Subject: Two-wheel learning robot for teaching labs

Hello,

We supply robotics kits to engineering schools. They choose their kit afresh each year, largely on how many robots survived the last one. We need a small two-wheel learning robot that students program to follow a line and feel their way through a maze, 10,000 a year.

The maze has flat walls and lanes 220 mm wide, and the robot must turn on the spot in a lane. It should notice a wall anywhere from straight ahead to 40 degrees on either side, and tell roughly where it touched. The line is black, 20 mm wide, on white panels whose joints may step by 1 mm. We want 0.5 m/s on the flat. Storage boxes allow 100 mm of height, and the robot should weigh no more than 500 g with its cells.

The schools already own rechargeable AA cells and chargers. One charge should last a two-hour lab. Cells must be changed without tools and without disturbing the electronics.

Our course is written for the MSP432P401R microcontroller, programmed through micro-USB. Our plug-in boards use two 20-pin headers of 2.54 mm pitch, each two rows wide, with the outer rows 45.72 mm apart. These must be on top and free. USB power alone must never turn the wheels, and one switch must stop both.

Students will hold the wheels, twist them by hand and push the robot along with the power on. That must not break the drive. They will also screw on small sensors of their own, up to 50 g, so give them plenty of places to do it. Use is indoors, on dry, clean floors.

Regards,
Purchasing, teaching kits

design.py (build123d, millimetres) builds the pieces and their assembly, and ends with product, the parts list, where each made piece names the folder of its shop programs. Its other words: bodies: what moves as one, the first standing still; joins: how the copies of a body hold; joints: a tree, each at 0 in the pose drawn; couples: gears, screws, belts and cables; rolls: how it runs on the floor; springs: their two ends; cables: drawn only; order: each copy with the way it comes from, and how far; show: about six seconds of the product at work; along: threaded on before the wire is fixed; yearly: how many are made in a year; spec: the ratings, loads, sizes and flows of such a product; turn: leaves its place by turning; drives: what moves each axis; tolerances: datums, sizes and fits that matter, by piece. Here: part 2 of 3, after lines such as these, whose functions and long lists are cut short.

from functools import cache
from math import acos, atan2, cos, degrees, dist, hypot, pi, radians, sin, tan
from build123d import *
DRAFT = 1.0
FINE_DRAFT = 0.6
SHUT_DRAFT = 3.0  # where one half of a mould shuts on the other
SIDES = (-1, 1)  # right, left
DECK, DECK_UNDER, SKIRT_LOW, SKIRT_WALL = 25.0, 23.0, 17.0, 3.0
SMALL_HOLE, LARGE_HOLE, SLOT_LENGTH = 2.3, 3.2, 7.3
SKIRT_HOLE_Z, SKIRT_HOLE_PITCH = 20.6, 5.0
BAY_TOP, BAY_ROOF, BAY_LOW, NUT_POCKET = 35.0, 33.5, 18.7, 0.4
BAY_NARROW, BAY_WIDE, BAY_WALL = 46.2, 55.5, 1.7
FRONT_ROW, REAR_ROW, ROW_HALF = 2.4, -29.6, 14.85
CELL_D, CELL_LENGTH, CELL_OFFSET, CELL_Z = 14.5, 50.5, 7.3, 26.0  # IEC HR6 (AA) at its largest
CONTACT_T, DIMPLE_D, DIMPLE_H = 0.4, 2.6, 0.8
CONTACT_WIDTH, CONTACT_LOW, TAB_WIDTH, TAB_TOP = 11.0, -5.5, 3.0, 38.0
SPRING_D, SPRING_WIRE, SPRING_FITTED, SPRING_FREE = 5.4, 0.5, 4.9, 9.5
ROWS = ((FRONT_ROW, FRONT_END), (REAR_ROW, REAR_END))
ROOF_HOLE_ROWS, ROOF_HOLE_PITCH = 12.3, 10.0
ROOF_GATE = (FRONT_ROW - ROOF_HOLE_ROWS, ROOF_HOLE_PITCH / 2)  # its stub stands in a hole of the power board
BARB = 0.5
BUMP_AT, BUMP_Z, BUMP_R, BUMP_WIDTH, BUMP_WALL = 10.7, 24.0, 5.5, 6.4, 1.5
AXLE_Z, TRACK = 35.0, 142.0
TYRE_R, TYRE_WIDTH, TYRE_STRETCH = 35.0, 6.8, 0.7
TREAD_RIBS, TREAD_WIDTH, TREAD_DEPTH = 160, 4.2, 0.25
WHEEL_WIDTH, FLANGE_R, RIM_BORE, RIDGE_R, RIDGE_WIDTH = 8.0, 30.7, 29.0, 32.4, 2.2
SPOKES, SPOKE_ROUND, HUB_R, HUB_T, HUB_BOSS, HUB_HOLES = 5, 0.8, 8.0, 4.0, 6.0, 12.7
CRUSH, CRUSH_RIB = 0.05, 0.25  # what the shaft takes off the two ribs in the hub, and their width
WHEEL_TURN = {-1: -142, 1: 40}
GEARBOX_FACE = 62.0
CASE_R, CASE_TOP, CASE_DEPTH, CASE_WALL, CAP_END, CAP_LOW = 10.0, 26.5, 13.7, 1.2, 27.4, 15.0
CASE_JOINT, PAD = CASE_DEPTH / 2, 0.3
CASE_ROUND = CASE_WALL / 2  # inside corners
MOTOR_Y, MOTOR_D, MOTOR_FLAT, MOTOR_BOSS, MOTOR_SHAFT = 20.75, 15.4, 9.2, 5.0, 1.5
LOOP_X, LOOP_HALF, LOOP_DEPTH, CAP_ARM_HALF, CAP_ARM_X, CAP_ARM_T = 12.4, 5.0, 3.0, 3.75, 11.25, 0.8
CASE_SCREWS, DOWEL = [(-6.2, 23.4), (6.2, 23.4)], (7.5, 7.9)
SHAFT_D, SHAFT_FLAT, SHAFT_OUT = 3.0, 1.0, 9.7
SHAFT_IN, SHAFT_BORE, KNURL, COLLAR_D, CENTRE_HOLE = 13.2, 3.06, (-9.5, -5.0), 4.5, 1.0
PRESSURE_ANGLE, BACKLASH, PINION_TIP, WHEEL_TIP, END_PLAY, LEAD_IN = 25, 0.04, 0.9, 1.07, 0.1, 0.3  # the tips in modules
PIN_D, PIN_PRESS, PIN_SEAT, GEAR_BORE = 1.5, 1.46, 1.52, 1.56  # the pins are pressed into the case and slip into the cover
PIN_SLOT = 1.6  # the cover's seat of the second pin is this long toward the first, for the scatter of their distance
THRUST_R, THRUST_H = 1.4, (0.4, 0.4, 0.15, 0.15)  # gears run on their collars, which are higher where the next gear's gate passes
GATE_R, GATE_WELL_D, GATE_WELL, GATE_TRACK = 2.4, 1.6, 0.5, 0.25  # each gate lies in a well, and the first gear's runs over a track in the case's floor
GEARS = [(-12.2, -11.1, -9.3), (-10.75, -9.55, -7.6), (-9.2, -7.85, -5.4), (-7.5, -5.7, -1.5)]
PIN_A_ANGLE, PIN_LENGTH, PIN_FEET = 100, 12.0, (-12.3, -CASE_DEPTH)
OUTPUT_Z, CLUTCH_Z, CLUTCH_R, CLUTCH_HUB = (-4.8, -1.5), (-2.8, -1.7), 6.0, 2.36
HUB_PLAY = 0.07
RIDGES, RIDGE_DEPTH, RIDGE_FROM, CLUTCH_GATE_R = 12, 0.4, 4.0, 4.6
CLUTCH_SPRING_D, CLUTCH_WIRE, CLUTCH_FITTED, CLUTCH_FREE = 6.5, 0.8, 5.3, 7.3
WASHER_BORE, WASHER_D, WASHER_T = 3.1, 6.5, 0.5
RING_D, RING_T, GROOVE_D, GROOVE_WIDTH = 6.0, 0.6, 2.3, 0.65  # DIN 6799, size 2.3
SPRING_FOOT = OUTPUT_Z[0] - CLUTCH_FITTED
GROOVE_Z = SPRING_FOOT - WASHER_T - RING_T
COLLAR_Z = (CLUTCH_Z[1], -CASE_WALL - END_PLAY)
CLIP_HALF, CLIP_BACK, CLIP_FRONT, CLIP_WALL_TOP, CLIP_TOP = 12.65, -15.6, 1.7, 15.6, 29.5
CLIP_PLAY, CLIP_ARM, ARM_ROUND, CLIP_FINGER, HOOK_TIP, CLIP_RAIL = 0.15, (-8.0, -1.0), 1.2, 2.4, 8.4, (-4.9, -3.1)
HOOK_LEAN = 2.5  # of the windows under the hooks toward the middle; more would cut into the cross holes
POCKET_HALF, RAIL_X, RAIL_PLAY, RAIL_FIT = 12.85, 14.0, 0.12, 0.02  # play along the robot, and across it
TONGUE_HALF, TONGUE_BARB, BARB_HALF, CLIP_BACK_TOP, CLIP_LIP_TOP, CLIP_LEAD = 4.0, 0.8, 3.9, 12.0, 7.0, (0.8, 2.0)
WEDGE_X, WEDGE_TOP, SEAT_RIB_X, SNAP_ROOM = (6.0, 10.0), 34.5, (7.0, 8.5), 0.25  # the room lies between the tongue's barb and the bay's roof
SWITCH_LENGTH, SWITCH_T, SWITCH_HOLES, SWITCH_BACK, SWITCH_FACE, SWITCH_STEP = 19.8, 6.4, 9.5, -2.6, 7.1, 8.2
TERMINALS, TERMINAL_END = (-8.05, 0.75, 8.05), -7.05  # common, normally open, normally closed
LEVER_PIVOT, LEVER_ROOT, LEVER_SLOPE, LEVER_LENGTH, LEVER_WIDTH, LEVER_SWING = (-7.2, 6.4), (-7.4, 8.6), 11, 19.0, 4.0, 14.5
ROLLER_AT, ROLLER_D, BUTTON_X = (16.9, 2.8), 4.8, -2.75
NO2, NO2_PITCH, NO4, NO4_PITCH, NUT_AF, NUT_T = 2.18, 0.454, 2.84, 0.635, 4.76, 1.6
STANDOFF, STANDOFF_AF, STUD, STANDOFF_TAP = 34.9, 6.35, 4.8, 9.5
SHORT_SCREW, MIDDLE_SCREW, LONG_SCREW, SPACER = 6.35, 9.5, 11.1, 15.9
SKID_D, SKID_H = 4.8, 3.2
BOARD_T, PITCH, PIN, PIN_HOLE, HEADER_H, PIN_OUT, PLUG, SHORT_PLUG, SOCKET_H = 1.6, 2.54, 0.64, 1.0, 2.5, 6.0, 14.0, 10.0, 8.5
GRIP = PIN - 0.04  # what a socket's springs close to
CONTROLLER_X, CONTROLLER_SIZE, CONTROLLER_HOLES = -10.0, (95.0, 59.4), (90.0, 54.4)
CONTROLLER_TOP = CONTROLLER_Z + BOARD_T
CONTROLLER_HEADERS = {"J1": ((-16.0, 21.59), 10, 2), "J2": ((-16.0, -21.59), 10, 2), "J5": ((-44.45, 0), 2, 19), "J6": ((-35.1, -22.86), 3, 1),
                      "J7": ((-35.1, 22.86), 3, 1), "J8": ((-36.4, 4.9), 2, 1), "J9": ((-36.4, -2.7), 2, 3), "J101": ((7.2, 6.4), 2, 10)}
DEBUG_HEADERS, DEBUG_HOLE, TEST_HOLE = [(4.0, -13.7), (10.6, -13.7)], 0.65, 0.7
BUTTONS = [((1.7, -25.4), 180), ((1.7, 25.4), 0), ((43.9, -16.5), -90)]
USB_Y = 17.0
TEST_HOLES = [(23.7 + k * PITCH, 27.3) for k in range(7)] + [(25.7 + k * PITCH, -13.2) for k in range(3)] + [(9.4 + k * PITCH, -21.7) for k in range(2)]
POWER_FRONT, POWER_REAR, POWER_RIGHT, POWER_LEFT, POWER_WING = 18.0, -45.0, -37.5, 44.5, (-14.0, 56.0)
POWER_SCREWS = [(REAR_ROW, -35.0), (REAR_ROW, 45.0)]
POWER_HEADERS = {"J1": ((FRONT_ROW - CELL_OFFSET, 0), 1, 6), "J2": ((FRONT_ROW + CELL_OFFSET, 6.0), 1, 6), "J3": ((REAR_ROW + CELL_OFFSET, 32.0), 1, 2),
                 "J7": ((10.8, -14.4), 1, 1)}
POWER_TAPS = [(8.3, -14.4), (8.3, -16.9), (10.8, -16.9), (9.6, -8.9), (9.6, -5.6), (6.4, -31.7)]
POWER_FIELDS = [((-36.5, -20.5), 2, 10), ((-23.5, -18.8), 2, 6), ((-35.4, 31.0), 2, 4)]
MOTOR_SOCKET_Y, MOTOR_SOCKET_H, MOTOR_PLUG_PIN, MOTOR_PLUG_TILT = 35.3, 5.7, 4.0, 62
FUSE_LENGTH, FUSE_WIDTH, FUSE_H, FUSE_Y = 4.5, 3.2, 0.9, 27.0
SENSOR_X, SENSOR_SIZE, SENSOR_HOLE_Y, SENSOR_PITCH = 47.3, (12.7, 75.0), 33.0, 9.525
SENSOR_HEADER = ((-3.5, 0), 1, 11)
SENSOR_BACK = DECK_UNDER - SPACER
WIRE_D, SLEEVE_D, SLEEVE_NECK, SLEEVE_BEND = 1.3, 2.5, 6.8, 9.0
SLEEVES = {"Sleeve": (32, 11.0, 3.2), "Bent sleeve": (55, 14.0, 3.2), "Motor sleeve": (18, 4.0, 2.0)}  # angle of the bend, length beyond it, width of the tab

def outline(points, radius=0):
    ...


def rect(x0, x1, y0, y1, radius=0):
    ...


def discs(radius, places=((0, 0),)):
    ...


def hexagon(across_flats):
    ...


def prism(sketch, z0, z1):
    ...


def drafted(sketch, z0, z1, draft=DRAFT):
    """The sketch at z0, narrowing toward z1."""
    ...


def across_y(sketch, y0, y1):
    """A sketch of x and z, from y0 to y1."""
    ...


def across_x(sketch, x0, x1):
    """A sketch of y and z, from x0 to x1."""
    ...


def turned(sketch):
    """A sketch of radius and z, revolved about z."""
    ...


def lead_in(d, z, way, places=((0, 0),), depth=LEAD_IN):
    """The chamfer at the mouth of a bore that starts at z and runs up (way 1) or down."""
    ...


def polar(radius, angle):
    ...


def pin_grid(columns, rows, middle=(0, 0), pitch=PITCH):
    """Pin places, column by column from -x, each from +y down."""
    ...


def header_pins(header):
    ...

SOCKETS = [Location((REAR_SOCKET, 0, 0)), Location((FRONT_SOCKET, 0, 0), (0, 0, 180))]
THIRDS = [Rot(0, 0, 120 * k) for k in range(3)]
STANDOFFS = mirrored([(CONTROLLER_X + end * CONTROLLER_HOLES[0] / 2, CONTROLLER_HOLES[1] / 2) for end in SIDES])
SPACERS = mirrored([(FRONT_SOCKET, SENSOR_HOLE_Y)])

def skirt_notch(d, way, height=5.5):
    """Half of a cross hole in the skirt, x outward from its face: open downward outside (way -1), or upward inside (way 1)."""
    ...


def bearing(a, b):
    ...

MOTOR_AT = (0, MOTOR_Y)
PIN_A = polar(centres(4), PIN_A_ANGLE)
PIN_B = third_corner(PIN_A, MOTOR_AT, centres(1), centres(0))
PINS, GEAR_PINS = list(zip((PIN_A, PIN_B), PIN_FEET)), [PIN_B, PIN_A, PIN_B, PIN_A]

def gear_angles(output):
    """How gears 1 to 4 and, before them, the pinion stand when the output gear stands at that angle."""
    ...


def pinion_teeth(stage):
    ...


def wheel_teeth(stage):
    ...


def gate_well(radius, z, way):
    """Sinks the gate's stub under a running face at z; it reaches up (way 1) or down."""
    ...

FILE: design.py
def compound_gear(number):
    back, step, front = GEARS[number - 1]
    with BuildPart() as gear:
        extrude(wheel_teeth(number - 1), step - back)
        extrude(pinion_teeth(number), front - back - THRUST_H[number - 1])
        extrude(discs(THRUST_R), front - back)
        extrude(discs(GEAR_BORE / 2), front - back, mode=Mode.SUBTRACT)
        add([lead_in(GEAR_BORE, 0, 1, depth=0.2), gate_well(GATE_R, 0, 1)], mode=Mode.SUBTRACT)
    return gear.part


def make_first_gear():
    return compound_gear(1)


def make_second_gear():
    return compound_gear(2)


def make_third_gear():
    return compound_gear(3)


def make_fourth_gear():
    return compound_gear(4)


PINION_Z, PINION_WIDTH, PINION_SEAT, MOTOR_KNURL = -12.4, 2.6, 1.8, 1.56


def make_motor_pinion():
    """It is pressed on until the motor's shaft meets the floor of its bore."""
    bore = MOTOR_SHAFT - 0.02
    with BuildPart() as pinion:
        extrude(pinion_teeth(0), PINION_WIDTH)
        extrude(discs(bore / 2), PINION_SEAT, mode=Mode.SUBTRACT)
        add(lead_in(bore, 0, 1, depth=0.2), mode=Mode.SUBTRACT)
    return pinion.part


POCKET_FLOOR, CLUTCH_BORE = CLUTCH_Z[0] - 0.1, SHAFT_D - 0.08


def ridges(beyond):
    """The clutch's radial ridges with flanks of 45 degrees; beyond lengthens and deepens them into the gear's grooves."""
    low, crest = POCKET_FLOOR - RIDGE_DEPTH - beyond, 0.2 - beyond
    flare = crest + CLUTCH_Z[0] - low
    ridge = across_x(outline([(-crest, low), (crest, low), (flare, CLUTCH_Z[0]), (-flare, CLUTCH_Z[0])]), RIDGE_FROM - 1.5 * beyond, CLUTCH_R - 0.15 + 1.5 * beyond)
    return [Rot(0, 0, 360 * k / RIDGES) * ridge for k in range(RIDGES)]


def make_output_gear():
    with BuildPart() as gear:
        add(prism(wheel_teeth(4), *OUTPUT_Z))
        add(prism(discs(CLUTCH_R + 0.2), POCKET_FLOOR, OUTPUT_Z[1]), mode=Mode.SUBTRACT)
        add(ridges(0.08), mode=Mode.SUBTRACT)
        add(prism(discs(CLUTCH_HUB + HUB_PLAY), *OUTPUT_Z), mode=Mode.SUBTRACT)
        add([lead_in(2 * (CLUTCH_HUB + HUB_PLAY), POCKET_FLOOR, -1), gate_well(CLUTCH_GATE_R, OUTPUT_Z[0], 1)], mode=Mode.SUBTRACT)
    return gear.part


def clutch_hollows():
    return [lead_in(CLUTCH_BORE, CLUTCH_Z[1], -1), gate_well(CLUTCH_GATE_R, CLUTCH_Z[1], -1)]


def make_clutch():
    """A ridged disc, pressed on the shaft's knurl up to its collar. The output gear turns and slides on its hub, and rides over the ridges near 0.2 N m."""
    end = SPRING_FOOT + 0.15
    with BuildPart() as clutch:
        add(prism(discs(CLUTCH_R), *CLUTCH_Z))
        add(ridges(0))
        add(drafted(discs(CLUTCH_HUB), CLUTCH_Z[0], end, FINE_DRAFT))
        add(prism(discs(CLUTCH_BORE / 2), end, CLUTCH_Z[1]), mode=Mode.SUBTRACT)
        add(clutch_hollows(), mode=Mode.SUBTRACT)
    return clutch.part


def make_clutch_spring():
    with BuildPart() as spring:
        extrude(discs(CLUTCH_SPRING_D / 2) - discs(CLUTCH_SPRING_D / 2 - CLUTCH_WIRE), CLUTCH_FITTED)
    return spring.part


def make_spring_seat():
    with BuildPart() as washer:
        extrude(discs(WASHER_D / 2) - discs(WASHER_BORE / 2), WASHER_T)
    return washer.part


def make_retaining_ring():  # open toward +x
    throat = 0.84 * GROOVE_D / 2
    with BuildPart() as ring:
        extrude(discs(RING_D / 2) - discs(GROOVE_D / 2) - outline([(0, -throat), (1, -throat), (4, -throat - 0.8), (4, throat + 0.8), (1, throat), (0, throat)]), RING_T)
    return ring.part


FLAT_START, SHAFT_CHAMFER, CENTRE_DEPTH = 1.0, 0.3, CENTRE_HOLE / 2 / tan(radians(30))


def make_output_shaft():
    with BuildPart() as shaft:
        add(prism(discs(SHAFT_D / 2), -SHAFT_IN, SHAFT_OUT))
        chamfer(shaft.edges().filter_by(GeomType.CIRCLE), SHAFT_CHAMFER)
        add(prism(discs(COLLAR_D / 2), *COLLAR_Z))  # the clutch's stop and the thrust face
        add(turned(outline([(0, -SHAFT_IN), (CENTRE_HOLE / 2, -SHAFT_IN), (0, CENTRE_DEPTH - SHAFT_IN)])), mode=Mode.SUBTRACT)  # centre hole
        add(prism(rect(-SHAFT_D, SHAFT_D, SHAFT_FLAT, SHAFT_D), FLAT_START, SHAFT_OUT), mode=Mode.SUBTRACT)
        add(prism(discs(SHAFT_D) - discs(GROOVE_D / 2), GROOVE_Z, GROOVE_Z + GROOVE_WIDTH), mode=Mode.SUBTRACT)  # for the retaining ring
    return shaft.part


def case_outline(inset=0.0):
    radius, top = CASE_R - inset, CASE_TOP - inset
    with BuildSketch() as sketch:
        with BuildLine():
            ThreePointArc((-radius, 0), (0, -radius), (radius, 0))
            Polyline((radius, 0), (radius, top), (-radius, top), (-radius, 0))
        make_face()
        fillet(sketch.vertices().group_by(Axis.Y)[-1], 0.4)
    return sketch.sketch


def case_room(screw_boss, floor):
    """The room for the gears from the joint to a floor, less the posts of the screws and the dowel, with all its corners rounded."""
    posts = [rect(x - screw_boss * side, side * (CASE_R + 2), y - screw_boss, CASE_TOP + 2, 1.5) for side, (x, y) in zip(SIDES, CASE_SCREWS)]
    with BuildSketch() as plan:
        add(case_outline(CASE_WALL - 0.1))
        add([*posts, rect(DOWEL[0] - 1.7, CASE_R + 2, DOWEL[1] - 1.7, DOWEL[1] + 1.7, 1.5)], mode=Mode.SUBTRACT)
        fillet([v for v in plan.vertices() if v.Y > 1 and (abs(v.X) > CASE_R - CASE_WALL or v.Y > CASE_TOP - CASE_WALL)], CASE_ROUND + 0.2)
    room = drafted(plan.sketch, -CASE_JOINT, floor, FINE_DRAFT).solid()
    return room.fillet(CASE_ROUND, room.edges().filter_by_position(Axis.Z, floor - 0.01, floor + 0.01))


MOTOR_BORE = MOTOR_BOSS + 0.06


def motor_lead_in():
    return lead_in(MOTOR_BORE, -CASE_DEPTH, 1, [MOTOR_AT])


def make_gear_case():
    floor = CASE_WALL - CASE_DEPTH
    with BuildPart() as case:
        add(drafted(case_outline(), -CASE_DEPTH, -CASE_JOINT, FINE_DRAFT))
        add(case_room(1.9, floor), mode=Mode.SUBTRACT)
        add(prism(discs(3.6) + discs(1.5, [PIN_A]), -CASE_DEPTH - PAD, -CASE_DEPTH))
        for side in SIDES:
            add(prism(rect(side * (CASE_R - 0.5), side * LOOP_X, MOTOR_Y - LOOP_HALF, MOTOR_Y + LOOP_HALF, 0.3), -CASE_DEPTH, LOOP_DEPTH - CASE_DEPTH))
            add(prism(rect(side * CASE_R, side * (CAP_ARM_X + 0.1), MOTOR_Y - CAP_ARM_HALF - 0.15, MOTOR_Y + CAP_ARM_HALF + 0.15), -CASE_DEPTH, LOOP_DEPTH - CASE_DEPTH), mode=Mode.SUBTRACT)
        # Bearing boss, pin bosses and dowel
        add(drafted(discs(2.8), floor, GROOVE_Z - END_PLAY))
        add([prism(discs(1.8, [at]), floor, back - END_PLAY) for at, (back, _, _) in zip(GEAR_PINS, GEARS[:2])])
        add(prism(discs(GATE_R + 0.7, [PIN_B]) - discs(1.8, [PIN_B]), floor - GATE_TRACK, floor), mode=Mode.SUBTRACT)
        add(drafted(discs(0.85, [DOWEL]), -CASE_JOINT, 2 - CASE_JOINT, 3))
        add([prism(discs(SHAFT_BORE / 2), -SHAFT_IN - END_PLAY, GROOVE_Z), lead_in(SHAFT_BORE, GROOVE_Z - END_PLAY, -1)], mode=Mode.SUBTRACT)
        add([prism(discs(PIN_PRESS / 2, [at]), foot, -CASE_JOINT) for at, foot in PINS], mode=Mode.SUBTRACT)
        add([lead_in(PIN_PRESS, back - END_PLAY, -1, [at], 0.15) for at, (back, _, _) in zip(GEAR_PINS, GEARS[:2])], mode=Mode.SUBTRACT)
        add([prism(discs(MOTOR_BORE / 2, [MOTOR_AT]), -CASE_DEPTH, -CASE_JOINT), motor_lead_in()], mode=Mode.SUBTRACT)
        add(drafted(discs(0.88, CASE_SCREWS), -CASE_JOINT, floor, FINE_DRAFT), mode=Mode.SUBTRACT)
    return case.part


SCREW_SEAT = -2.4


def cover_hollows():
    """The seats of the screw heads, and the round recess over the dowel."""
    return [prism(discs(2.2, CASE_SCREWS), SCREW_SEAT, 0), prism(discs(1.0, [DOWEL]), -0.2, 0)]


def make_gear_cover():
    with BuildPart() as cover:
        add(drafted(case_outline(), 0, -CASE_JOINT, FINE_DRAFT))
        add(case_room(2.6, -CASE_WALL), mode=Mode.SUBTRACT)
        add(prism(discs(2.4) + discs(1.5, [PIN_A, PIN_B]), 0, PAD))
        # Thrust bosses
        add([drafted(discs(1.6, [at]), -CASE_WALL, front + END_PLAY) for at, (_, _, front) in zip(GEAR_PINS, GEARS[2:])])
        add([prism(discs(SHAFT_BORE / 2), -CASE_JOINT, PAD), lead_in(SHAFT_BORE, -CASE_WALL, 1)], mode=Mode.SUBTRACT)
        with BuildSketch(mode=Mode.PRIVATE) as slot:
            with Locations(PIN_B):
                SlotOverall(PIN_SLOT, PIN_SEAT, bearing(PIN_A, PIN_B))
        add([prism(seat, -CASE_JOINT, foot + PIN_LENGTH + END_PLAY) for seat, foot in zip((discs(PIN_SEAT / 2, [PIN_A]), slot.sketch), PIN_FEET)], mode=Mode.SUBTRACT)
        add([lead_in(PIN_SEAT, front + END_PLAY, 1, [at]) for at, (_, _, front) in zip(GEAR_PINS, GEARS[2:])], mode=Mode.SUBTRACT)
        add([prism(discs(0.9, [DOWEL]), -CASE_JOINT, 2.8 - CASE_JOINT), lead_in(1.8, -CASE_JOINT, 1, [DOWEL])], mode=Mode.SUBTRACT)
        add(drafted(discs(1.25, CASE_SCREWS), -CASE_JOINT, SCREW_SEAT, FINE_DRAFT), mode=Mode.SUBTRACT)
        add(cover_hollows(), mode=Mode.SUBTRACT)
    return cover.part


def motor_outline(play=0.0):
    return Pos(0, MOTOR_Y) * (discs(MOTOR_D / 2 + play) & rect(-10, 10, -MOTOR_FLAT / 2 - play, MOTOR_FLAT / 2 + play))


CAP_CATCH = LOOP_DEPTH - CASE_DEPTH + 0.05
MOTOR_BACK, MOTOR_TAB_X, MOTOR_TAB_END = CASE_WALL - CAP_END + 0.05, 5.5, -CAP_END - 3.3


def cap_slit():
    """The slit beside one latch, where the can shows."""
    return drafted(rect(-CASE_R + 1.4, -CASE_R + 3.4, MOTOR_Y, CASE_TOP + 1), -CASE_DEPTH, -CASE_DEPTH - 7, FINE_DRAFT)


CAP_LATCHES = [Pos(0, MOTOR_Y), Pos(0, MOTOR_Y) * Rot(0, 0, 180)]


def latch_relief():
    """The pocket behind a latch, which gives it the length to bend."""
    ends = drafted(rect(0, 15, -CAP_ARM_HALF - 0.22, CAP_ARM_HALF + 0.22), -CASE_DEPTH, -CASE_DEPTH - 6, SHUT_DRAFT)
    return ends & drafted(rect(CASE_R - 0.7, CAP_ARM_X - CAP_ARM_T, -5, 5), -CASE_DEPTH, -CASE_DEPTH - 6, FINE_DRAFT)


def make_motor_cap():
    inner, tip = CAP_ARM_X - CAP_ARM_T, CAP_CATCH + 1.9
    arm = outline([(CASE_R - 1, -CAP_END), (CAP_ARM_X - 0.18, -CAP_END), (CAP_ARM_X, CAP_CATCH), (CAP_ARM_X + BARB, CAP_CATCH), (CAP_ARM_X + BARB, CAP_CATCH + 0.4),
                   (inner + 0.6, tip), (inner + 0.06, tip), (inner, -CASE_DEPTH), (CASE_R - 1, -CASE_DEPTH)])
    with BuildPart() as cap:
        add(drafted(rect(-CASE_R, CASE_R, CAP_LOW, CASE_TOP, 0.4), -CASE_DEPTH, -CAP_END, FINE_DRAFT))
        with Locations(*CAP_LATCHES):
            add(across_y(arm, -5, 5) & drafted(rect(0, 15, -CAP_ARM_HALF, CAP_ARM_HALF), tip, -CAP_END, FINE_DRAFT))
            add(latch_relief(), mode=Mode.SUBTRACT)
        add(drafted(motor_outline(0.18), -CASE_DEPTH, CASE_WALL - CAP_END, FINE_DRAFT), mode=Mode.SUBTRACT)
        add(prism(rect(-6.6, 6.6, MOTOR_Y - 2.3, MOTOR_Y + 2.3, 1), -CAP_END, -CASE_DEPTH), mode=Mode.SUBTRACT)
        add(cap_slit(), mode=Mode.SUBTRACT)
    return cap.part


def make_motor():
    with BuildPart() as motor:
        add(prism(motor_outline(), MOTOR_BACK, -CASE_DEPTH))
        add(prism(discs(MOTOR_BOSS / 2, [MOTOR_AT]), -CASE_DEPTH, 1.1 - CASE_DEPTH))
        add(prism(discs(2, [MOTOR_AT]), -CAP_END, MOTOR_BACK))
        for side in SIDES:
            tab = rect(MOTOR_Y - 1, MOTOR_Y + 1, MOTOR_TAB_END, MOTOR_BACK + 1, 0.6) - discs(0.5, [(MOTOR_Y, MOTOR_TAB_END + 1.2)])
            add(across_x(tab, side * MOTOR_TAB_X - 0.15, side * MOTOR_TAB_X + 0.15))
        add(prism(discs(MOTOR_SHAFT / 2 + 0.02, [MOTOR_AT]), -CAP_END, 0), mode=Mode.SUBTRACT)
        add(prism(discs(4.1, [MOTOR_AT]), MOTOR_BACK + 2.8, -CASE_DEPTH - 0.9), mode=Mode.SUBTRACT)
    return motor.part


def make_motor_rotor():
    with BuildPart() as rotor:
        add(prism(discs(MOTOR_SHAFT / 2), -CAP_END - 5, PINION_Z + PINION_SEAT))
        chamfer(rotor.edges().filter_by(GeomType.CIRCLE), 0.15)
        add(prism(discs(MOTOR_KNURL / 2), PINION_Z + 0.1, PINION_Z + PINION_SEAT - 0.3))
        add(prism(discs(3.9), MOTOR_BACK + 2.9, -CASE_DEPTH - 1))
    return rotor.part


def make_gear_pin():
    with BuildPart() as pin:
        extrude(discs(PIN_D / 2), PIN_LENGTH)
        chamfer(pin.edges().filter_by(GeomType.CIRCLE), 0.15)
    return pin.part


def make_case_screw():
    with BuildPart() as screw:
        add(turned(outline([(0, -9.5), (0.2, -9.5), (1.1, -7.7), (1.1, 0), (2.1, 0), (2.1, 1), (1.4, 1.8), (0, 1.8)])))
        add(cross_recess(2.2, 1.8), mode=Mode.SUBTRACT)
    return screw.part


# ---------------------------------------------------------------- motor clip, wheel and tyre

CLIP_PARTING, CLIP_LOW = DECK - AXLE_Z, SKIRT_LOW - AXLE_Z
SEAT_HALF, SEAT_Y = CASE_R + CLIP_PLAY, (-CASE_DEPTH - CLIP_PLAY, 0.1)
ARM_INSIDE, HOOK_WINDOW = (SEAT_HALF + 0.7, SEAT_HALF + 0.2), (CLIP_ARM[0] - 0.05, CLIP_ARM[1] + 0.05)  # x at the foot and at the hook; y at the hook
HOOK_UNDER, TONGUE_CATCH = CASE_TOP + 0.05, BAY_ROOF - AXLE_Z - SNAP_ROOM


def hook_lean(z, angle=SHUT_DRAFT):
    """How far a side of the window under a hook has leaned out at z."""
    return (HOOK_UNDER - z) * tan(radians(angle))


def hook_shafts():
    """The windows under the hooks, which also form the arms' inner faces and the ends of the lip's. Their free sides lean, and widen them down to the lip and the cradle."""
    back, front, tip = *HOOK_WINDOW, HOOK_TIP - 0.05
    lip_z, cradle_z, fine = CLIP_LIP_TOP - CLIP_LEAD[1], -7.5, tan(radians(FINE_DRAFT))
    lip, cradle = front + hook_lean(lip_z), tip - hook_lean(cradle_z, HOOK_LEAN)
    section = outline([(cradle, cradle_z), (cradle - (cradle_z - CLIP_LOW) * fine, CLIP_LOW), (ARM_INSIDE[0], CLIP_LOW), (ARM_INSIDE[1], HOOK_UNDER), (tip, HOOK_UNDER)])
    side = outline([(lip, lip_z), (lip + (lip_z - CLIP_LOW) * fine, CLIP_LOW), (back - hook_lean(CLIP_LOW), CLIP_LOW), (back, HOOK_UNDER), (front, HOOK_UNDER)])
    corner = Pos(tip, front) * Rot(0, 0, 45) * across_x(outline([(0, HOOK_UNDER), (hook_lean(cradle_z, HOOK_LEAN), cradle_z), (hook_lean(cradle_z, HOOK_LEAN) + 0.2, CLIP_LOW), (5, CLIP_LOW), (5, HOOK_UNDER)]), -5, 5)
    shaft = (across_y(section, -15, 5) & across_x(side, 0, 20)) - corner
    return [shaft, shaft.mirror(Plane.YZ)]


def arm_webs():
    """Slender wedges on the arms' edges, which widen their inner faces toward the root as the windows under the hooks widen."""
    inside = lambda z: ARM_INSIDE[1] + (ARM_INSIDE[0] - ARM_INSIDE[1]) * (HOOK_UNDER - z) / (HOOK_UNDER - CLIP_LOW)
    webs = []
    for y, way, root in zip(HOOK_WINDOW, SIDES, (CLIP_WALL_TOP - 4, CLIP_LIP_TOP - 0.5)):
        foot = outline([(inside(root), y + way * hook_lean(root)), (CLIP_HALF - 0.4, y), (inside(root), y - way)])
        webs.append(Solid.make_loft([Pos(0, 0, root) * foot.wire(), Vertex(inside(HOOK_UNDER), y, HOOK_UNDER)], ruled=True))
    return webs + [web.mirror(Plane.YZ) for web in webs]


def clip_underside():
    """The coring under the cradle; beside the cross holes it reaches further into the front wall."""
    wall, beside = CLIP_FRONT - SKIRT_WALL, SKIRT_HOLE_PITCH + 0.8
    plan = rect(-SEAT_HALF - 0.6, SEAT_HALF + 0.6, SEAT_Y[0], wall) + [rect(side * beside, side * CASE_R, wall - 1, wall + 0.9) for side in SIDES]
    return drafted(plan, CLIP_LOW, CLIP_PARTING + 4, FINE_DRAFT) - across_y(discs(CASE_R + 1.8), -20, 5)


def tongue_slots():
    """The top of the back wall, and the slots that free the tongue in it from the wall and from the cradle."""
    root, low = CLIP_LOW + 3, CLIP_PARTING - 3
    half = [(TONGUE_HALF - 0.2, 3), (TONGUE_HALF, CLIP_PARTING), (TONGUE_HALF + 0.3, root), (TONGUE_HALF + 1.1, root), (TONGUE_HALF + 1.4, CLIP_PARTING),
            (TONGUE_HALF + 1.7, CLIP_BACK_TOP), (SEAT_HALF, CLIP_BACK_TOP), (SEAT_HALF + 0.1, 20)]
    slots = across_y(outline(half + [(-x, z) for x, z in reversed(half)]), -20, 0)
    slots &= across_x(outline([(CLIP_BACK, root), (SEAT_Y[0] + 0.1, root), (SEAT_Y[0] + 0.4, CLIP_PARTING), (SEAT_Y[0] + 0.3, 20), (CLIP_BACK - 3, 20)]), -15, 15)
    gap = drafted(rect(-TONGUE_HALF - 2, TONGUE_HALF + 2, -20, SEAT_Y[0] + 2.3), 3, low, SHUT_DRAFT)
    return slots + (gap & drafted(rect(-TONGUE_HALF - 1.5, TONGUE_HALF + 1.5, -CASE_DEPTH - PAD - 0.1, 0), 3, low, FINE_DRAFT))


def back_band(x0, x1, top):
    """The room between the leaning sides of a wedge or of the tongue's barb, which is x0 to x1 wide at the shoulders."""
    return drafted(rect(x0, x1, CLIP_BACK - 3, CLIP_BACK + 1), CLIP_PARTING, top, SHUT_DRAFT)


def clip_wedges():
    """Two pads on the clip's back that seat on the bay's drafted wall, and take the wheel's tilting moment with the foot of the rails."""
    wall = lambda z: BAY_NARROW - (z - DECK_UNDER) * tan(radians(DRAFT)) - GEARBOX_FACE
    top = WEDGE_TOP - AXLE_Z
    section = outline([(CLIP_BACK + 0.5, CLIP_PARTING), (wall(DECK), CLIP_PARTING), (wall(WEDGE_TOP), top), (CLIP_BACK + 0.5, top + 0.8)])
    return [across_x(section, -15, 15) & back_band(*[side * x for x in WEDGE_X], top + 1) for side in SIDES]


def clip_lead_ins():
    """Slopes on the back wall, the tongue and the outer lip that guide the gear case into its seat."""
    reach, drop = CLIP_LEAD
    slope = lambda y, way, top, half: across_x(outline([(y + way * reach, top), (y - way * reach, top), (y - way * reach, top - 2 * drop)]), -half, half)
    return [slope(SEAT_Y[0] - 0.1, -1, CLIP_BACK_TOP, SEAT_HALF), slope(SEAT_Y[0] - 0.1, -1, 3, TONGUE_HALF), slope(SEAT_Y[1] + 0.1, 1, CLIP_LIP_TOP, SEAT_HALF)]


def clip_holes(way):
    return [Pos(step * SKIRT_HOLE_PITCH, CLIP_FRONT, -AXLE_Z) * Rot(0, 0, 90) * skirt_notch(d, way, 11.5) for step, d in ((-1, SMALL_HOLE), (0, LARGE_HOLE), (1, SMALL_HOLE))]

def make_motor_clip():
    plan = rect(-CLIP_HALF, CLIP_HALF, CLIP_BACK, CLIP_FRONT, 0.6)
    top = CLIP_WALL_TOP
    with BuildPart() as clip:
        add(drafted(plan, CLIP_PARTING, CLIP_TOP, FINE_DRAFT))
        add(drafted(plan, CLIP_PARTING, CLIP_LOW, FINE_DRAFT))
        # Side view: inner wall, slot, arm and outer lip
        arm0, arm1 = CLIP_ARM
        add(across_x(outline([(-20, 32), (-20, top), (arm0 - 1.5, top), (arm0 - 1.4, top - 3.5), (arm0 - 0.2, top - 3.5), (arm0, CLIP_TOP), (arm0, 32)]), -20, 20), mode=Mode.SUBTRACT)
        add(across_x(outline([(5, 32), (arm1, 32), (arm1, CLIP_TOP), (arm1 + 0.3, CLIP_LIP_TOP), (5, CLIP_LIP_TOP)]), -20, 20), mode=Mode.SUBTRACT)
        # Seat of the gear case
        flare = HOOK_UNDER * tan(radians(FINE_DRAFT))
        seat = discs(CASE_R + 0.02) + outline([(-CASE_R - 0.02, 0), (CASE_R + 0.02, 0), (CASE_R + flare, HOOK_UNDER), (-CASE_R - flare, HOOK_UNDER)])
        add(across_y(seat, -20, 5) & drafted(rect(-15, 15, SEAT_Y[0] - flare, SEAT_Y[1] + flare), HOOK_UNDER, -CASE_R - 1, FINE_DRAFT), mode=Mode.SUBTRACT)
        add(across_y(discs(7.5) + outline([(-7.5, 0), (7.5, 0), (7.8, 9), (-7.8, 9)]), -1, 5), mode=Mode.SUBTRACT)
        add(clip_underside(), mode=Mode.SUBTRACT)
        add(hook_shafts(), mode=Mode.SUBTRACT)
        add(arm_webs())
        # Hooks, each with two fingers and a lead-in
        add(across_y(outline([(-HOOK_TIP, 26), (HOOK_TIP, 26), (HOOK_TIP, HOOK_UNDER + 0.6), (SEAT_HALF + 0.4, CLIP_TOP), (SEAT_HALF + 0.4, 32), (-SEAT_HALF - 0.4, 32),
                              (-SEAT_HALF - 0.4, CLIP_TOP), (-HOOK_TIP, HOOK_UNDER + 0.6)]), -20, 5), mode=Mode.SUBTRACT)
        add(prism(rect(-SEAT_HALF - 0.2, SEAT_HALF + 0.2, arm0 + CLIP_FINGER, arm1 - CLIP_FINGER), HOOK_UNDER, CLIP_TOP), mode=Mode.SUBTRACT)
        with Locations(Location(), Rot(0, 0, 180)):
            corner = CLIP_HALF - 0.4 - ARM_ROUND
            add(across_y(rect(corner, 15, CLIP_TOP - ARM_ROUND, 32) - discs(ARM_ROUND + 0.01, [(corner, CLIP_TOP - ARM_ROUND)]), -20, 20), mode=Mode.SUBTRACT)
        # Back wall, with two ribs that hold the gear case against the lip, and the tongue that snaps under the bay's roof
        add(tongue_slots(), mode=Mode.SUBTRACT)
        add([prism(rect(*[side * x for x in SEAT_RIB_X], SEAT_Y[0] - 0.3, -CASE_DEPTH), -CASE_R + 2.5, CLIP_BACK_TOP - 1) for side in SIDES])
        add(clip_lead_ins(), mode=Mode.SUBTRACT)
        add(clip_wedges())
        barb_tip = BAY_NARROW - GEARBOX_FACE - 0.2 - TONGUE_BARB
        add(across_x(outline([(CLIP_BACK + 0.5, CLIP_PARTING), (CLIP_BACK, CLIP_PARTING), (CLIP_BACK - 0.1, TONGUE_CATCH - 3.5), (barb_tip, TONGUE_CATCH - 0.5), (barb_tip, TONGUE_CATCH),
                              (CLIP_BACK + 0.5, TONGUE_CATCH)]), -TONGUE_HALF, TONGUE_HALF) & back_band(-BARB_HALF, BARB_HALF, TONGUE_CATCH))
        # Shoulders that stand on the deck, and rails that run in its grooves
        for side in SIDES:
            shoulder = outline([(side * (CLIP_HALF - 1), CLIP_PARTING), (side * RAIL_X, CLIP_PARTING), (side * (RAIL_X - 0.15), -3), (side * (CLIP_HALF - 1), 3)])
            add(across_y(shoulder, -10, 5) & drafted(rect(-20, 20, CLIP_RAIL[0], CLIP_FRONT - 1), CLIP_PARTING, 5, FINE_DRAFT))
            add(drafted(rect(side * (CLIP_HALF - 1), side * RAIL_X, *CLIP_RAIL), CLIP_PARTING, CLIP_LOW, FINE_DRAFT))
        for way in SIDES:
            add(clip_holes(way), mode=Mode.SUBTRACT)
    return clip.part


def spoke_plan():
    with BuildSketch() as sketch:
        Circle(HUB_R)
        with PolarLocations(0, SPOKES, 90):
            add(outline([(0, -4.3), (FLANGE_R - 0.8, -3.1), (FLANGE_R - 0.8, 3.1), (0, 4.3)]))
        fillet([v for v in sketch.vertices() if abs(hypot(v.X, v.Y) - HUB_R) < 0.01 and abs(v.Y) > 0.01], 1)
    return sketch.sketch


def spoke_dish():
    """What is taken off the wheel's outer face: flat over the hub, and swept up to the rim."""
    start, top = RIM_BORE - 3, WHEEL_WIDTH / 2
    with BuildSketch() as sketch:
        with BuildLine():
            TangentArc((start, HUB_T / 2), (FLANGE_R - 0.3, top - 0.3), tangent=(1, 0))
            Polyline((FLANGE_R - 0.3, top - 0.3), (FLANGE_R - 0.3, top + 1), (0, top + 1), (0, HUB_T / 2), (start, HUB_T / 2))
        make_face()
    return sketch.sketch


def hub_slit():  # wide enough for the mould's blade
    return drafted(rect(-0.55, 0.55, -HUB_R - 1, 0), HUB_T / 2, -HUB_T / 2)


def make_wheel():
    half, ridge = WHEEL_WIDTH / 2, RIDGE_WIDTH / 2
    with BuildPart() as wheel:
        # Hub and spokes, whose outer face rises to the rim
        add([drafted(spoke_plan(), 0, half, 4), drafted(spoke_plan(), 0, -HUB_T / 2, 4)])
        add(turned(spoke_dish()), mode=Mode.SUBTRACT)
        flanks = wheel.faces().filter_by(lambda f: abs(f.normal_at().Z) < 0.2 and hypot(f.center().X, f.center().Y) < RIM_BORE - 2)
        fillet([e for e in flanks.edges() if min((e @ t).Z ** 2 for t in (0, 1)) > 1], SPOKE_ROUND)
        # Rim, with the ridge that holds the tyre
        upper = [(FLANGE_R + 0.05, ridge), (FLANGE_R, half - 0.3), (FLANGE_R - 0.3, half), (RIM_BORE + 0.5, half), (RIM_BORE + 0.2, half - 0.3)]
        add(turned(outline([(RIDGE_R, ridge - 0.2), *upper, (RIM_BORE, 0), *[(r, -z) for r, z in reversed(upper)], (RIDGE_R, 0.2 - ridge)])))
        add(drafted(discs(3.2), -HUB_T / 2, -HUB_BOSS, 2))
        with BuildSketch() as openings:
            with PolarLocations(19, SPOKES, 90):
                SlotOverall(14.5, 2.6)
            with GridLocations(HUB_HOLES, 0, 2, 1):
                Circle(1.55)
        add([drafted(openings.sketch, half, 0, 2), drafted(openings.sketch, -half, 0, 2)], mode=Mode.SUBTRACT)
        # Bore for the 3 mm D-shaft: two crush ribs press the shaft against the flat, and a slit lets the hub spring
        ribs = [Rot(0, 0, 270 + side * 45) * rect(0, 2, -CRUSH_RIB / 2, CRUSH_RIB / 2) - discs(SHAFT_D / 2 - CRUSH) for side in SIDES]
        add(prism((discs(SHAFT_D / 2 + 0.04) & rect(-2, 2, -2, SHAFT_FLAT)) - ribs, -HUB_BOSS, half), mode=Mode.SUBTRACT)
        add(drafted(discs(SHAFT_D / 2 + 0.4), -HUB_BOSS, 0.9 - HUB_BOSS, 45), mode=Mode.SUBTRACT)
        add(hub_slit(), mode=Mode.SUBTRACT)
    return wheel.part


def make_tyre():
    """Its bore and groove are moulded 2.3% under the rim, so that it grips."""
    half, ridge, bore, crown = TYRE_WIDTH / 2, RIDGE_WIDTH / 2, FLANGE_R - TYRE_STRETCH, TYRE_R - TREAD_DEPTH - 0.1
    with BuildPart() as tyre:
        with BuildSketch(Plane.XZ) as section:
            upper = [(crown, half), (bore, half), (bore + 0.05, ridge), (RIDGE_R - TYRE_STRETCH, ridge - 0.2)]
            Polygon(*upper, *[(r, -z) for r, z in reversed(upper)], align=None)
            fillet(section.vertices().group_by(Axis.X)[-1], (TYRE_WIDTH - TREAD_WIDTH) / 2 - 0.1)
        revolve(axis=Axis.Z)
        with BuildSketch():
            rib = [(TYRE_R - TREAD_DEPTH, -0.4), (TYRE_R, -0.33), (TYRE_R, 0.33), (TYRE_R - TREAD_DEPTH, 0.4)]
            Polygon(*[polar(r, (k + share) * 360 / TREAD_RIBS) for k in range(TREAD_RIBS) for r, share in rib], align=None)
            Circle(crown - 0.5, mode=Mode.SUBTRACT)
        extrude(amount=TREAD_WIDTH / 2, both=True)
    return tyre.part


# ---------------------------------------------------------------- bump switch

LEVER_FRAME = Pos(*LEVER_ROOT) * Rot(0, 0, LEVER_SLOPE)


def make_switch_case():
    end, half = SWITCH_LENGTH / 2, SWITCH_T / 2
    holes = [(side * SWITCH_HOLES / 2, 0) for side in SIDES]
    with BuildPart() as case:
        add(prism(outline([(-end, SWITCH_BACK), (end, SWITCH_BACK), (end, SWITCH_FACE), (0.4, SWITCH_FACE), (-0.6, SWITCH_STEP), (-end, SWITCH_STEP)], 0.6), 0.15 - half, half - 0.15))
        add(prism(discs(2.3, holes), -half, half))
        add(prism(discs(1.2, holes), -half, half), mode=Mode.SUBTRACT)
        # Pockets for the lever's heel and the button, and the pivot's rivet marks
        add(prism(rect(LEVER_PIVOT[0] - 1.2, LEVER_PIVOT[0] + 1.6, LEVER_PIVOT[1] - 1.2, 10), -LEVER_WIDTH / 2 - 0.1, LEVER_WIDTH / 2 + 0.1), mode=Mode.SUBTRACT)
        add(prism(rect(BUTTON_X - 1.3, BUTTON_X + 1.6, 4.5, 10), -1.8, 1.8), mode=Mode.SUBTRACT)
        add(prism(discs(0.62, [LEVER_PIVOT]), -half, half), mode=Mode.SUBTRACT)
        # Seam of the cover, and its latches on both ends
        add(prism(rect(-11, 11, -4, 10) - rect(0.15 - end, end - 0.15, SWITCH_BACK + 0.15, SWITCH_FACE - 0.15) - rect(0.15 - end, 0, 0, SWITCH_STEP - 0.15), -2.3, -2.1), mode=Mode.SUBTRACT)
        add([prism(rect(side * (end - 0.5), side * (end + 1), 2, 3.8), -1, half) for side in SIDES], mode=Mode.SUBTRACT)
    return case.part


def make_switch_terminals():
    with BuildPart() as terminals:
        tab = rect(TERMINAL_END, SWITCH_BACK + 1, -1.6, 1.6, 0.6) & rect(-10, SWITCH_BACK, -2, 2)
        for x in TERMINALS:
            add(across_x(tab - discs(0.8, [(TERMINAL_END + 1.7, 0)]), x - 0.25, x + 0.25))
    return terminals.part


def make_switch_lever():
    half, (x, y) = LEVER_WIDTH / 2, ROLLER_AT
    with BuildPart() as lever:
        add(prism(rect(LEVER_ROOT[0], LEVER_ROOT[0] + 0.3, LEVER_PIVOT[1], LEVER_ROOT[1] + 0.3), -half, half))
        add(prism(discs(0.58, [LEVER_PIVOT]), -2.7, 2.7))
        with Locations(LEVER_FRAME):
            add(prism(rect(0, LEVER_LENGTH, 0, 0.3), -half, half))
            cheek = discs(2, [ROLLER_AT]) + rect(x - 2, x + 2, 0, y)
            add([prism(cheek, half - 0.3, half), prism(cheek, -half, 0.3 - half)])
            add([prism(discs(ROLLER_D / 2, [ROLLER_AT]), 0.45 - half, half - 0.45), prism(discs(1.2, [ROLLER_AT]), -half - 0.6, half + 0.6)])
    return lever.part


def make_switch_button():
    with BuildPart() as button:
        top = LEVER_ROOT[1] + (BUTTON_X - LEVER_ROOT[0]) * tan(radians(LEVER_SLOPE)) - 1.05 / cos(radians(LEVER_SLOPE))
        add(prism(discs(1.05, [(BUTTON_X, top)]) + rect(BUTTON_X - 1.05, BUTTON_X + 1.05, 6.5, top), -1.7, 1.7))
    return button.part


# ---------------------------------------------------------------- fasteners

def cross_recess(span, top):
    cross = rect(-span, span, -0.25, 0.25) + rect(-0.25, 0.25, -span, span)
    return prism(cross, top - 1.1, top) & drafted(discs(span / 2), top, top - 1.1, 30)


def pan_screw(d, length, head, height, slotted=False):
    with BuildPart() as screw:
        extrude(discs(head / 2), height)
        fillet(screw.edges().sort_by(Axis.Z)[-1], 0.4 * height)
        add(prism(discs(d / 2), -length, 0))
        chamfer(screw.edges().sort_by(Axis.Z)[0], 0.25)
        add(prism(rect(-head, head, -0.35, 0.35), height - 0.8, height) if slotted else cross_recess(0.58 * head, height), mode=Mode.SUBTRACT)
    return screw.part


def hex_nut(d):
    corner = NUT_AF / 2 / cos(radians(30))
    with BuildPart() as nut:
        extrude(hexagon(NUT_AF), NUT_T)
        add(turned(outline([(d / 2, 0), (NUT_AF / 2 - 0.1, 0), (corner + 0.1, 0.3), (corner + 0.1, NUT_T - 0.3), (NUT_AF / 2 - 0.1, NUT_T), (d / 2, NUT_T)])), mode=Mode.INTERSECT)
    return nut.part


def make_switch_screw():
    return pan_screw(NO2, LONG_SCREW, 4.2, 1.6)


def make_board_screw():
    return pan_screw(NO2, SHORT_SCREW, 4.2, 1.6)


def make_sensor_screw():
    return pan_screw(NO2, SHORT_SCREW, 4.2, 1.4, slotted=True)


def make_skid_screw():
    """Its round nylon head meets the floor before the line sensors do when the robot noses over."""
    with BuildPart() as screw:
        extrude(discs(SKID_D / 2), SKID_H)
        fillet(screw.edges().sort_by(Axis.Z)[-1], 1.2)
        add(prism(discs(NO2 / 2), -SHORT_SCREW, 0))
        chamfer(screw.edges().sort_by(Axis.Z)[0], 0.25)
        add(prism(rect(-SKID_D, SKID_D, -0.35, 0.35), SKID_H - 0.8, SKID_H), mode=Mode.SUBTRACT)
    return screw.part


def make_standoff_screw():
    return pan_screw(NO4, MIDDLE_SCREW, 5.5, 2.0)


def make_small_nut():
    return hex_nut(NO2)


def make_controller_nut():
    return hex_nut(NO4)


def make_standoff():
    with BuildPart() as standoff:
        extrude(hexagon(STANDOFF_AF), STANDOFF)
        flat, corner = STANDOFF_AF / 2 - 0.1, STANDOFF_AF / 2 + 0.6
        add(turned(outline([(0, 0), (flat, 0), (corner, 0.7), (corner, STANDOFF - 0.7), (flat, STANDOFF), (0, STANDOFF)])), mode=Mode.INTERSECT)
        extrude(discs(NO4 / 2), STANDOFF + STUD)
        chamfer(standoff.edges().sort_by(Axis.Z)[-1], 0.3)
        extrude(discs(NO4 / 2), STANDOFF_TAP, mode=Mode.SUBTRACT)
    return standoff.part


def make_sensor_spacer():
    with BuildPart() as spacer:
        extrude(hexagon(NUT_AF) - discs(NO2 / 2), SPACER)
    return spacer.part


# ---------------------------------------------------------------- boards, headers and plugs

CONTROLLER_MOUNTS = [(x - CONTROLLER_X, y) for x, y in STANDOFFS]
CONTACT_TABS = [(row + way * CELL_OFFSET, end - CONTACT_T / 2) for row, end in ROWS for way in (1, -1)]  # minus, plus of each row
TAB_SLOT = (TAB_WIDTH + 1.0, 1.0)
TAB_SLOTS = [(x, y - (TAB_SLOT[1] - CONTACT_T) / 2) for x, y in CONTACT_TABS]  # the springs press each tab to its slot's outer wall
MOTOR_HOLES = {side: pin_grid(6, 1, (0, side * MOTOR_SOCKET_Y)) for side in SIDES}
# The board repeats the roof's holes, but for those under the converter and the wide tracks
POWER_ACCESS = [(row + i * ROOF_HOLE_ROWS, k * ROOF_HOLE_PITCH) for row, i, steps in (
    (FRONT_ROW, 1, (-2, -1, 0, 1, 2, 4)), (FRONT_ROW, 0, (-2, -1, 0, 1)), (FRONT_ROW, -1, (-2, -1, 0, 1, 2, 4)), (REAR_ROW, 1, (-2.5, -1.5, -0.5, 2.5, 3.5)),
    (REAR_ROW, 0, (-2.5, -1.5, 2.5, 3.5)), (REAR_ROW, -1, (-3.5, -2.5, -1.5, -0.5, 0.5, 1.5, 2.5, 3.5))) for k in steps]
SENSOR_MOUNTS = [(x - SENSOR_X, y) for x, y in SPACERS]


def controller_outline():
    x, y = CONTROLLER_SIZE[0] / 2, CONTROLLER_SIZE[1] / 2
    with BuildSketch() as sketch:
        RectangleRounded(*CONTROLLER_SIZE, 1.5)
        with Locations(*[Location((*at, 0), (0, 0, turn)) * Pos(0, 2.2) for at, turn in BUTTONS], Location((x - 1.2, USB_Y, 0), (0, 0, -90))):
            add(outline([(-3.2, 0), (3.2, 0), (8.2, 3), (-8.2, 3)], 1), mode=Mode.SUBTRACT)
    return sketch.sketch


def make_controller_board():
    with BuildPart() as board:
        extrude(controller_outline(), BOARD_T)
        with BuildSketch():
            add(discs(LARGE_HOLE / 2, CONTROLLER_MOUNTS))
            add(discs(PIN_HOLE / 2, [p for header in CONTROLLER_HEADERS.values() for p in header_pins(header)]))
            add(discs(TEST_HOLE / 2, TEST_HOLES))
            add(discs(DEBUG_HOLE / 2, [p for at in DEBUG_HEADERS for p in pin_grid(2, 5, at, PITCH / 2)]))
        extrude(amount=BOARD_T, mode=Mode.SUBTRACT)
    return board.part


def power_outline():
    x, y = POWER_WING
    return outline([(POWER_REAR, POWER_RIGHT), (POWER_FRONT, POWER_RIGHT), (POWER_FRONT, POWER_LEFT), (x, POWER_LEFT), (x, y), (POWER_REAR, y)], 1)


def make_power_board():
    with BuildPart() as board:
        extrude(power_outline(), BOARD_T)
        with BuildSketch():
            add(discs(SMALL_HOLE / 2, POWER_SCREWS + POWER_ACCESS))
            add(discs(LARGE_HOLE / 2, [ROOF_GATE]))
            add(discs(PIN_HOLE / 2, [p for header in POWER_HEADERS.values() for p in header_pins(header)] + MOTOR_HOLES[-1] + MOTOR_HOLES[1]))
            add(discs(TEST_HOLE / 2, POWER_TAPS + [p for field in POWER_FIELDS for p in header_pins(field)]))
            with Locations(*TAB_SLOTS):
                SlotOverall(*TAB_SLOT)
        extrude(amount=BOARD_T, mode=Mode.SUBTRACT)
    return board.part


def sensor_outline():
    return rect(-SENSOR_SIZE[0] / 2, SENSOR_SIZE[0] / 2, -SENSOR_SIZE[1] / 2, SENSOR_SIZE[1] / 2, 0.5)


def make_line_sensor_board():
    with BuildPart() as board:
        extrude(sensor_outline() - discs(SMALL_HOLE / 2, SENSOR_MOUNTS) - discs(PIN_HOLE / 2, header_pins(SENSOR_HEADER)), BOARD_T)
    return board.part


def squares(side, places):
    with BuildSketch() as sketch:
        with Locations(*places):
            Rectangle(side, side)
    return sketch.sketch


def header_strip(columns, rows):
    with BuildPart() as strip:
        with BuildSketch():
            Rectangle(columns * PITCH - 0.04, rows * PITCH - 0.04)
            long_x = columns > rows
            steps = max(columns, rows)
            with GridLocations(PITCH if long_x else columns * PITCH, rows * PITCH if long_x else PITCH, steps + 1 if long_x else 2, 2 if long_x else steps + 1):
                Rectangle(0.6, 0.6, rotation=45, mode=Mode.SUBTRACT)
            add(squares(PIN, pin_grid(columns, rows)), mode=Mode.SUBTRACT)
        extrude(amount=HEADER_H)
    return strip.part


def pin_set(columns, rows, low=-BOARD_T - 0.9, high=HEADER_H + PIN_OUT, solder=(-BOARD_T, -BOARD_T - 0.5), side=PIN, pitch=PITCH):
    """Square pins from the board's top face, each with its cone of solder."""
    with BuildPart() as one:
        add(prism(squares(side, [(0, 0)]), low, high - 0.4))
        add(drafted(squares(side, [(0, 0)]), high - 0.4, high, 20))
        add(drafted(discs(1.3 * side), *solder, 30))
    with BuildPart() as pins:
        with Locations(*pin_grid(columns, rows, pitch=pitch)):
            add(one.part)
    return pins.part


SOCKET_FLOOR = -BOARD_T - SOCKET_H


def make_stacking_socket():
    with BuildPart() as socket:
        add(prism(rect(-5 * PITCH, 5 * PITCH, -PITCH, PITCH) - squares(GRIP, pin_grid(10, 2)), SOCKET_FLOOR, -BOARD_T))
        add(drafted(squares(1.6, pin_grid(10, 2)), SOCKET_FLOOR, SOCKET_FLOOR + 0.6, 45), mode=Mode.SUBTRACT)
    return socket.part


def make_stacking_pins():
    return pin_set(10, 2, low=SOCKET_FLOOR + PIN_OUT, high=8.5, solder=(0, 0.7))


def make_motor_socket():
    with BuildPart() as socket:
        extrude(rect(-3 * PITCH, 3 * PITCH, -PITCH / 2, PITCH / 2) - squares(GRIP, pin_grid(6, 1)), MOTOR_SOCKET_H)
        add(drafted(squares(1.6, pin_grid(6, 1)), MOTOR_SOCKET_H, MOTOR_SOCKET_H - 0.6, 45), mode=Mode.SUBTRACT)
    return socket.part


def make_motor_socket_pins():
    return pin_set(6, 1, high=MOTOR_SOCKET_H - MOTOR_PLUG_PIN)


def make_motor_fuse():
    with BuildPart() as fuse:
        extrude(rect(-FUSE_LENGTH / 2, FUSE_LENGTH / 2, -FUSE_WIDTH / 2, FUSE_WIDTH / 2), FUSE_H)
    return fuse.part


def make_debug_shroud():
    with BuildPart() as shroud:
        add(prism(rect(-2.55, 2.55, -3.3, 3.3) - squares(0.4, pin_grid(2, 5, pitch=PITCH / 2)), 0, 5.3))
        add([prism(rect(-1.75, 1.75, -4, 4), 2.3, 6), prism(rect(0, 3, -1.2, 1.2), 2.3, 6)], mode=Mode.SUBTRACT)
    return shroud.part


def make_debug_pins():
    return pin_set(2, 5, high=5.2, solder=(-BOARD_T, -BOARD_T - 0.3), side=0.4, pitch=PITCH / 2)


SENSOR_PLUG_X = -4.0


def make_sensor_header():
    with BuildPart() as strip:
        section = rect(-5.5 * PITCH, 5.5 * PITCH, 0, HEADER_H) - squares(PIN, pin_grid(11, 1, (0, HEADER_H / 2)))
        add(across_x(section, SENSOR_PLUG_X, SENSOR_PLUG_X + HEADER_H))
    return strip.part


def make_sensor_pins():
    h, z = PIN / 2, HEADER_H / 2
    bent = outline([(-h, -BOARD_T - 0.9), (h, -BOARD_T - 0.9), (h, z + h), (SENSOR_PLUG_X - PIN_OUT, z + h), (SENSOR_PLUG_X - PIN_OUT, z - h), (-h, z - h)])
    with BuildPart() as pins:
        with Locations(*pin_grid(1, 11)):
            add(across_y(bent, -h, h))
            add(drafted(discs(1.3 * PIN), -BOARD_T, -BOARD_T - 0.5, 30))
    return pins.part


def make_button_body():
    with BuildPart() as body:
        add(prism(rect(-3.5, 3.5, -1.4, 1.2, 0.3), 0, 3.5))
        add(prism(rect(-1.5, 1.5, 0.2, 2, 0), 1.05, 2.45), mode=Mode.SUBTRACT)
    return body.part


def make_button_plunger():
    with BuildPart() as plunger:
        add(prism(rect(-1.48, 1.48, 0.2, 2.6, 0.2), 1.07, 2.43))
    return plunger.part


HOUSING = PITCH - 0.06


def make_jumper():
    with BuildPart() as jumper:
        add(prism(rect(-PITCH + 0.03, PITCH - 0.03, -HOUSING / 2, HOUSING / 2, 0.35) - squares(GRIP, pin_grid(2, 1)), 0, 6.2))
        add([prism(rect(-1.9, 1.9, -0.6, 0.6), 5.2, 7), prism(rect(-0.7, 0.7, -2, 2), 5.5, 7)], mode=Mode.SUBTRACT)
    return jumper.part


def housing(length):
    with BuildPart() as shell:
        extrude(squares(HOUSING, [(0, 0)]), length)
        add(prism(squares(WIRE_D + 0.4, [(0, 0)]), length - 2, length), mode=Mode.SUBTRACT)
        add(prism(rect(0.85, 2, -0.7, 0.7), 0.35 * length, 0.5 * length), mode=Mode.SUBTRACT)  # window of the crimp's latch
    return shell.part


def make_socket_plug():
    with BuildPart() as plug:
        add(housing(PLUG))
        extrude(squares(GRIP, [(0, 0)]), PLUG - 2, mode=Mode.SUBTRACT)
    return plug.part


def make_pin_plug():  # a short housing, so that its wire clears the power board
    with BuildPart() as plug:
        add(housing(SHORT_PLUG))
        add(prism(squares(PIN, [(0, 0)]), -PIN_OUT, 0))
    return plug.part


MOTOR_PLUG_BEND = Location((0, 0, 0.7), (-MOTOR_PLUG_TILT, 0, 0))
MOTOR_PLUG_HOUSING = MOTOR_PLUG_BEND * Pos(0, 0, 1.2)


def make_motor_plug():
    """A pin plug, bent over so that it clears the motor."""
    pin = squares(PIN, [(0, 0)])
    with BuildPart() as plug:
        add([prism(pin, -MOTOR_PLUG_PIN, 0.9), MOTOR_PLUG_BEND * prism(pin, 0, 1.5), MOTOR_PLUG_HOUSING * housing(SHORT_PLUG)])
    return plug.part


def sleeve_frames(kind):
    """Places along a sleeve, each with z along it: its neck, the end of its bend toward +x, and its mouth."""
    angle, tail, _ = SLEEVES[kind]
    bent = Pos(SLEEVE_BEND, 0, SLEEVE_NECK) * Rot(0, angle, 0) * Pos(-SLEEVE_BEND, 0, 0)
    return Pos(0, 0, SLEEVE_NECK), bent, bent * Pos(0, 0, tail)


def sleeve(kind):
    """Heat-shrink tube as it lies, shrunk over a solder tab and its wire."""
    angle, tail, tab = SLEEVES[kind]
    neck, bent, _ = sleeve_frames(kind)
    ring, bore, wall = discs(SLEEVE_D / 2) - discs(WIRE_D / 2), tab / 2 - 0.02, 0.3
    with BuildPart() as tube:
        add(turned(outline([(bore, 0.3), (bore + wall, 0.3), (bore + wall, 4.6), (SLEEVE_D / 2, SLEEVE_NECK), (WIRE_D / 2, SLEEVE_NECK), (bore, 4.5)])))
        revolve(neck * ring, Axis((SLEEVE_BEND, 0, SLEEVE_NECK), (0, 1, 0)), angle)
        add(bent * prism(ring, 0, tail))
    return tube.part


# ---------------------------------------------------------------- where the copies stand

HALF_TURN = Rot(0, 0, 180)
DRIVES = {side: Rot(0, 0, 90 + 90 * side) * Location((0, -GEARBOX_FACE, AXLE_Z), (90, 0, 0)) for side in SIDES}
OUTPUTS = [DRIVES[side] * Rot(0, 0, WHEEL_TURN[side]) for side in SIDES]
CLIPS = [Rot(0, 0, 90 - 90 * side) * Pos(0, GEARBOX_FACE, AXLE_Z) for side in SIDES]
CELL_START = [end - CONTACT_T - SPRING_FITTED for row, end in ROWS]
# The front cell of each row lies with its minus to the left, the rear one with its minus to the right.
CELLS = [Location((row + way * CELL_OFFSET, way * (start - k * CELL_LENGTH), CELL_Z), (90 * way, 0, 0))
         for (row, end), start, count in zip(ROWS, CELL_START, (1, 2)) for way in (1, -1) for k in range(count)]
SPRINGS = [(row + way * CELL_OFFSET, way * (end - CONTACT_T), way) for row, end in ROWS for way in (1, -1)]
CASTER_ROLLERS = [SOCKETS[0] * third * Location((BUMP_AT, 0, BUMP_Z), (90, 0, 0)) for third in THIRDS]
SENSOR = Location((SENSOR_X, 0, SENSOR_BACK), (180, 0, 0))
SENSOR_PINS = Pos(SENSOR_X + SENSOR_HEADER[0][0], 0, SENSOR_BACK)


def gear_places(number):
    """Number 0 is the motor's pinion."""
    at, z = (GEAR_PINS[number - 1], GEARS[number - 1][0]) if number else (MOTOR_AT, PINION_Z)
    return [DRIVES[side] * Pos(*at, z) * Rot(0, 0, gear_angles(WHEEL_TURN[side])[number]) for side in SIDES]


def on_controller(at, z=0.0):
    return Pos(CONTROLLER_X + at[0], at[1], CONTROLLER_TOP + z)


def controller_header(name, z=0.0):
    return on_controller(CONTROLLER_HEADERS[name][0], z)


def controller_pin(name, column, row):
    """Columns count from the rear, rows from the left, both from 0."""
    x, y = header_pins(CONTROLLER_HEADERS[name])[column * CONTROLLER_HEADERS[name][2] + row]
    return CONTROLLER_X + x, y


def power_pin(name, row):
    return header_pins(POWER_HEADERS[name])[row]


COLOURS = {"black": "#1c1c1e", "brown": "#8a6440", "red": "#d8303c", "orange": "#f4703c", "yellow": "#f2cf4a", "green": "#1fb397", "blue": "#2c5cb8",
           "violet": "#7a5090", "grey": "#8e8e94", "white": "#ececf0"}
# Line sensor, from its left pin: signal, colour, column and row on the controller's end header
SENSOR_WIRES = [("P5.3", "grey", 0, 4), ("P7.3", "green", 1, 6), ("P7.2", "red", 0, 7), ("P7.1", "blue", 1, 7), ("P7.0", "violet", 0, 8), ("P7.4", "yellow", 1, 11),
                ("P7.5", "orange", 0, 11), ("P7.6", "brown", 1, 12), ("P7.7", "black", 0, 12), ("+3V3", "white", 1, 17), ("GND", "black", 1, 18)]
# Bridges, from the left pin of the power board's control header: signal, colour, column and row of the right stacking socket
CONTROL_WIRES = [("PWM_L", "violet", 9, 0), ("PWM_R", "black", 8, 0), ("DIR_R", "green", 4, 1), ("DIR_L", "blue", 3, 1), ("SLEEP_L", "grey", 0, 0), ("SLEEP_R", "white", 0, 1)]
# Supply: rail, colour, header and column on the controller, header and row on the power board
SUPPLY_WIRES = [("GND", "grey", "J7", 1, "J3", 0), ("+5V", "white", "J7", 0, "J3", 1), ("+3V3", "violet", "J6", 0, "J7", 0)]
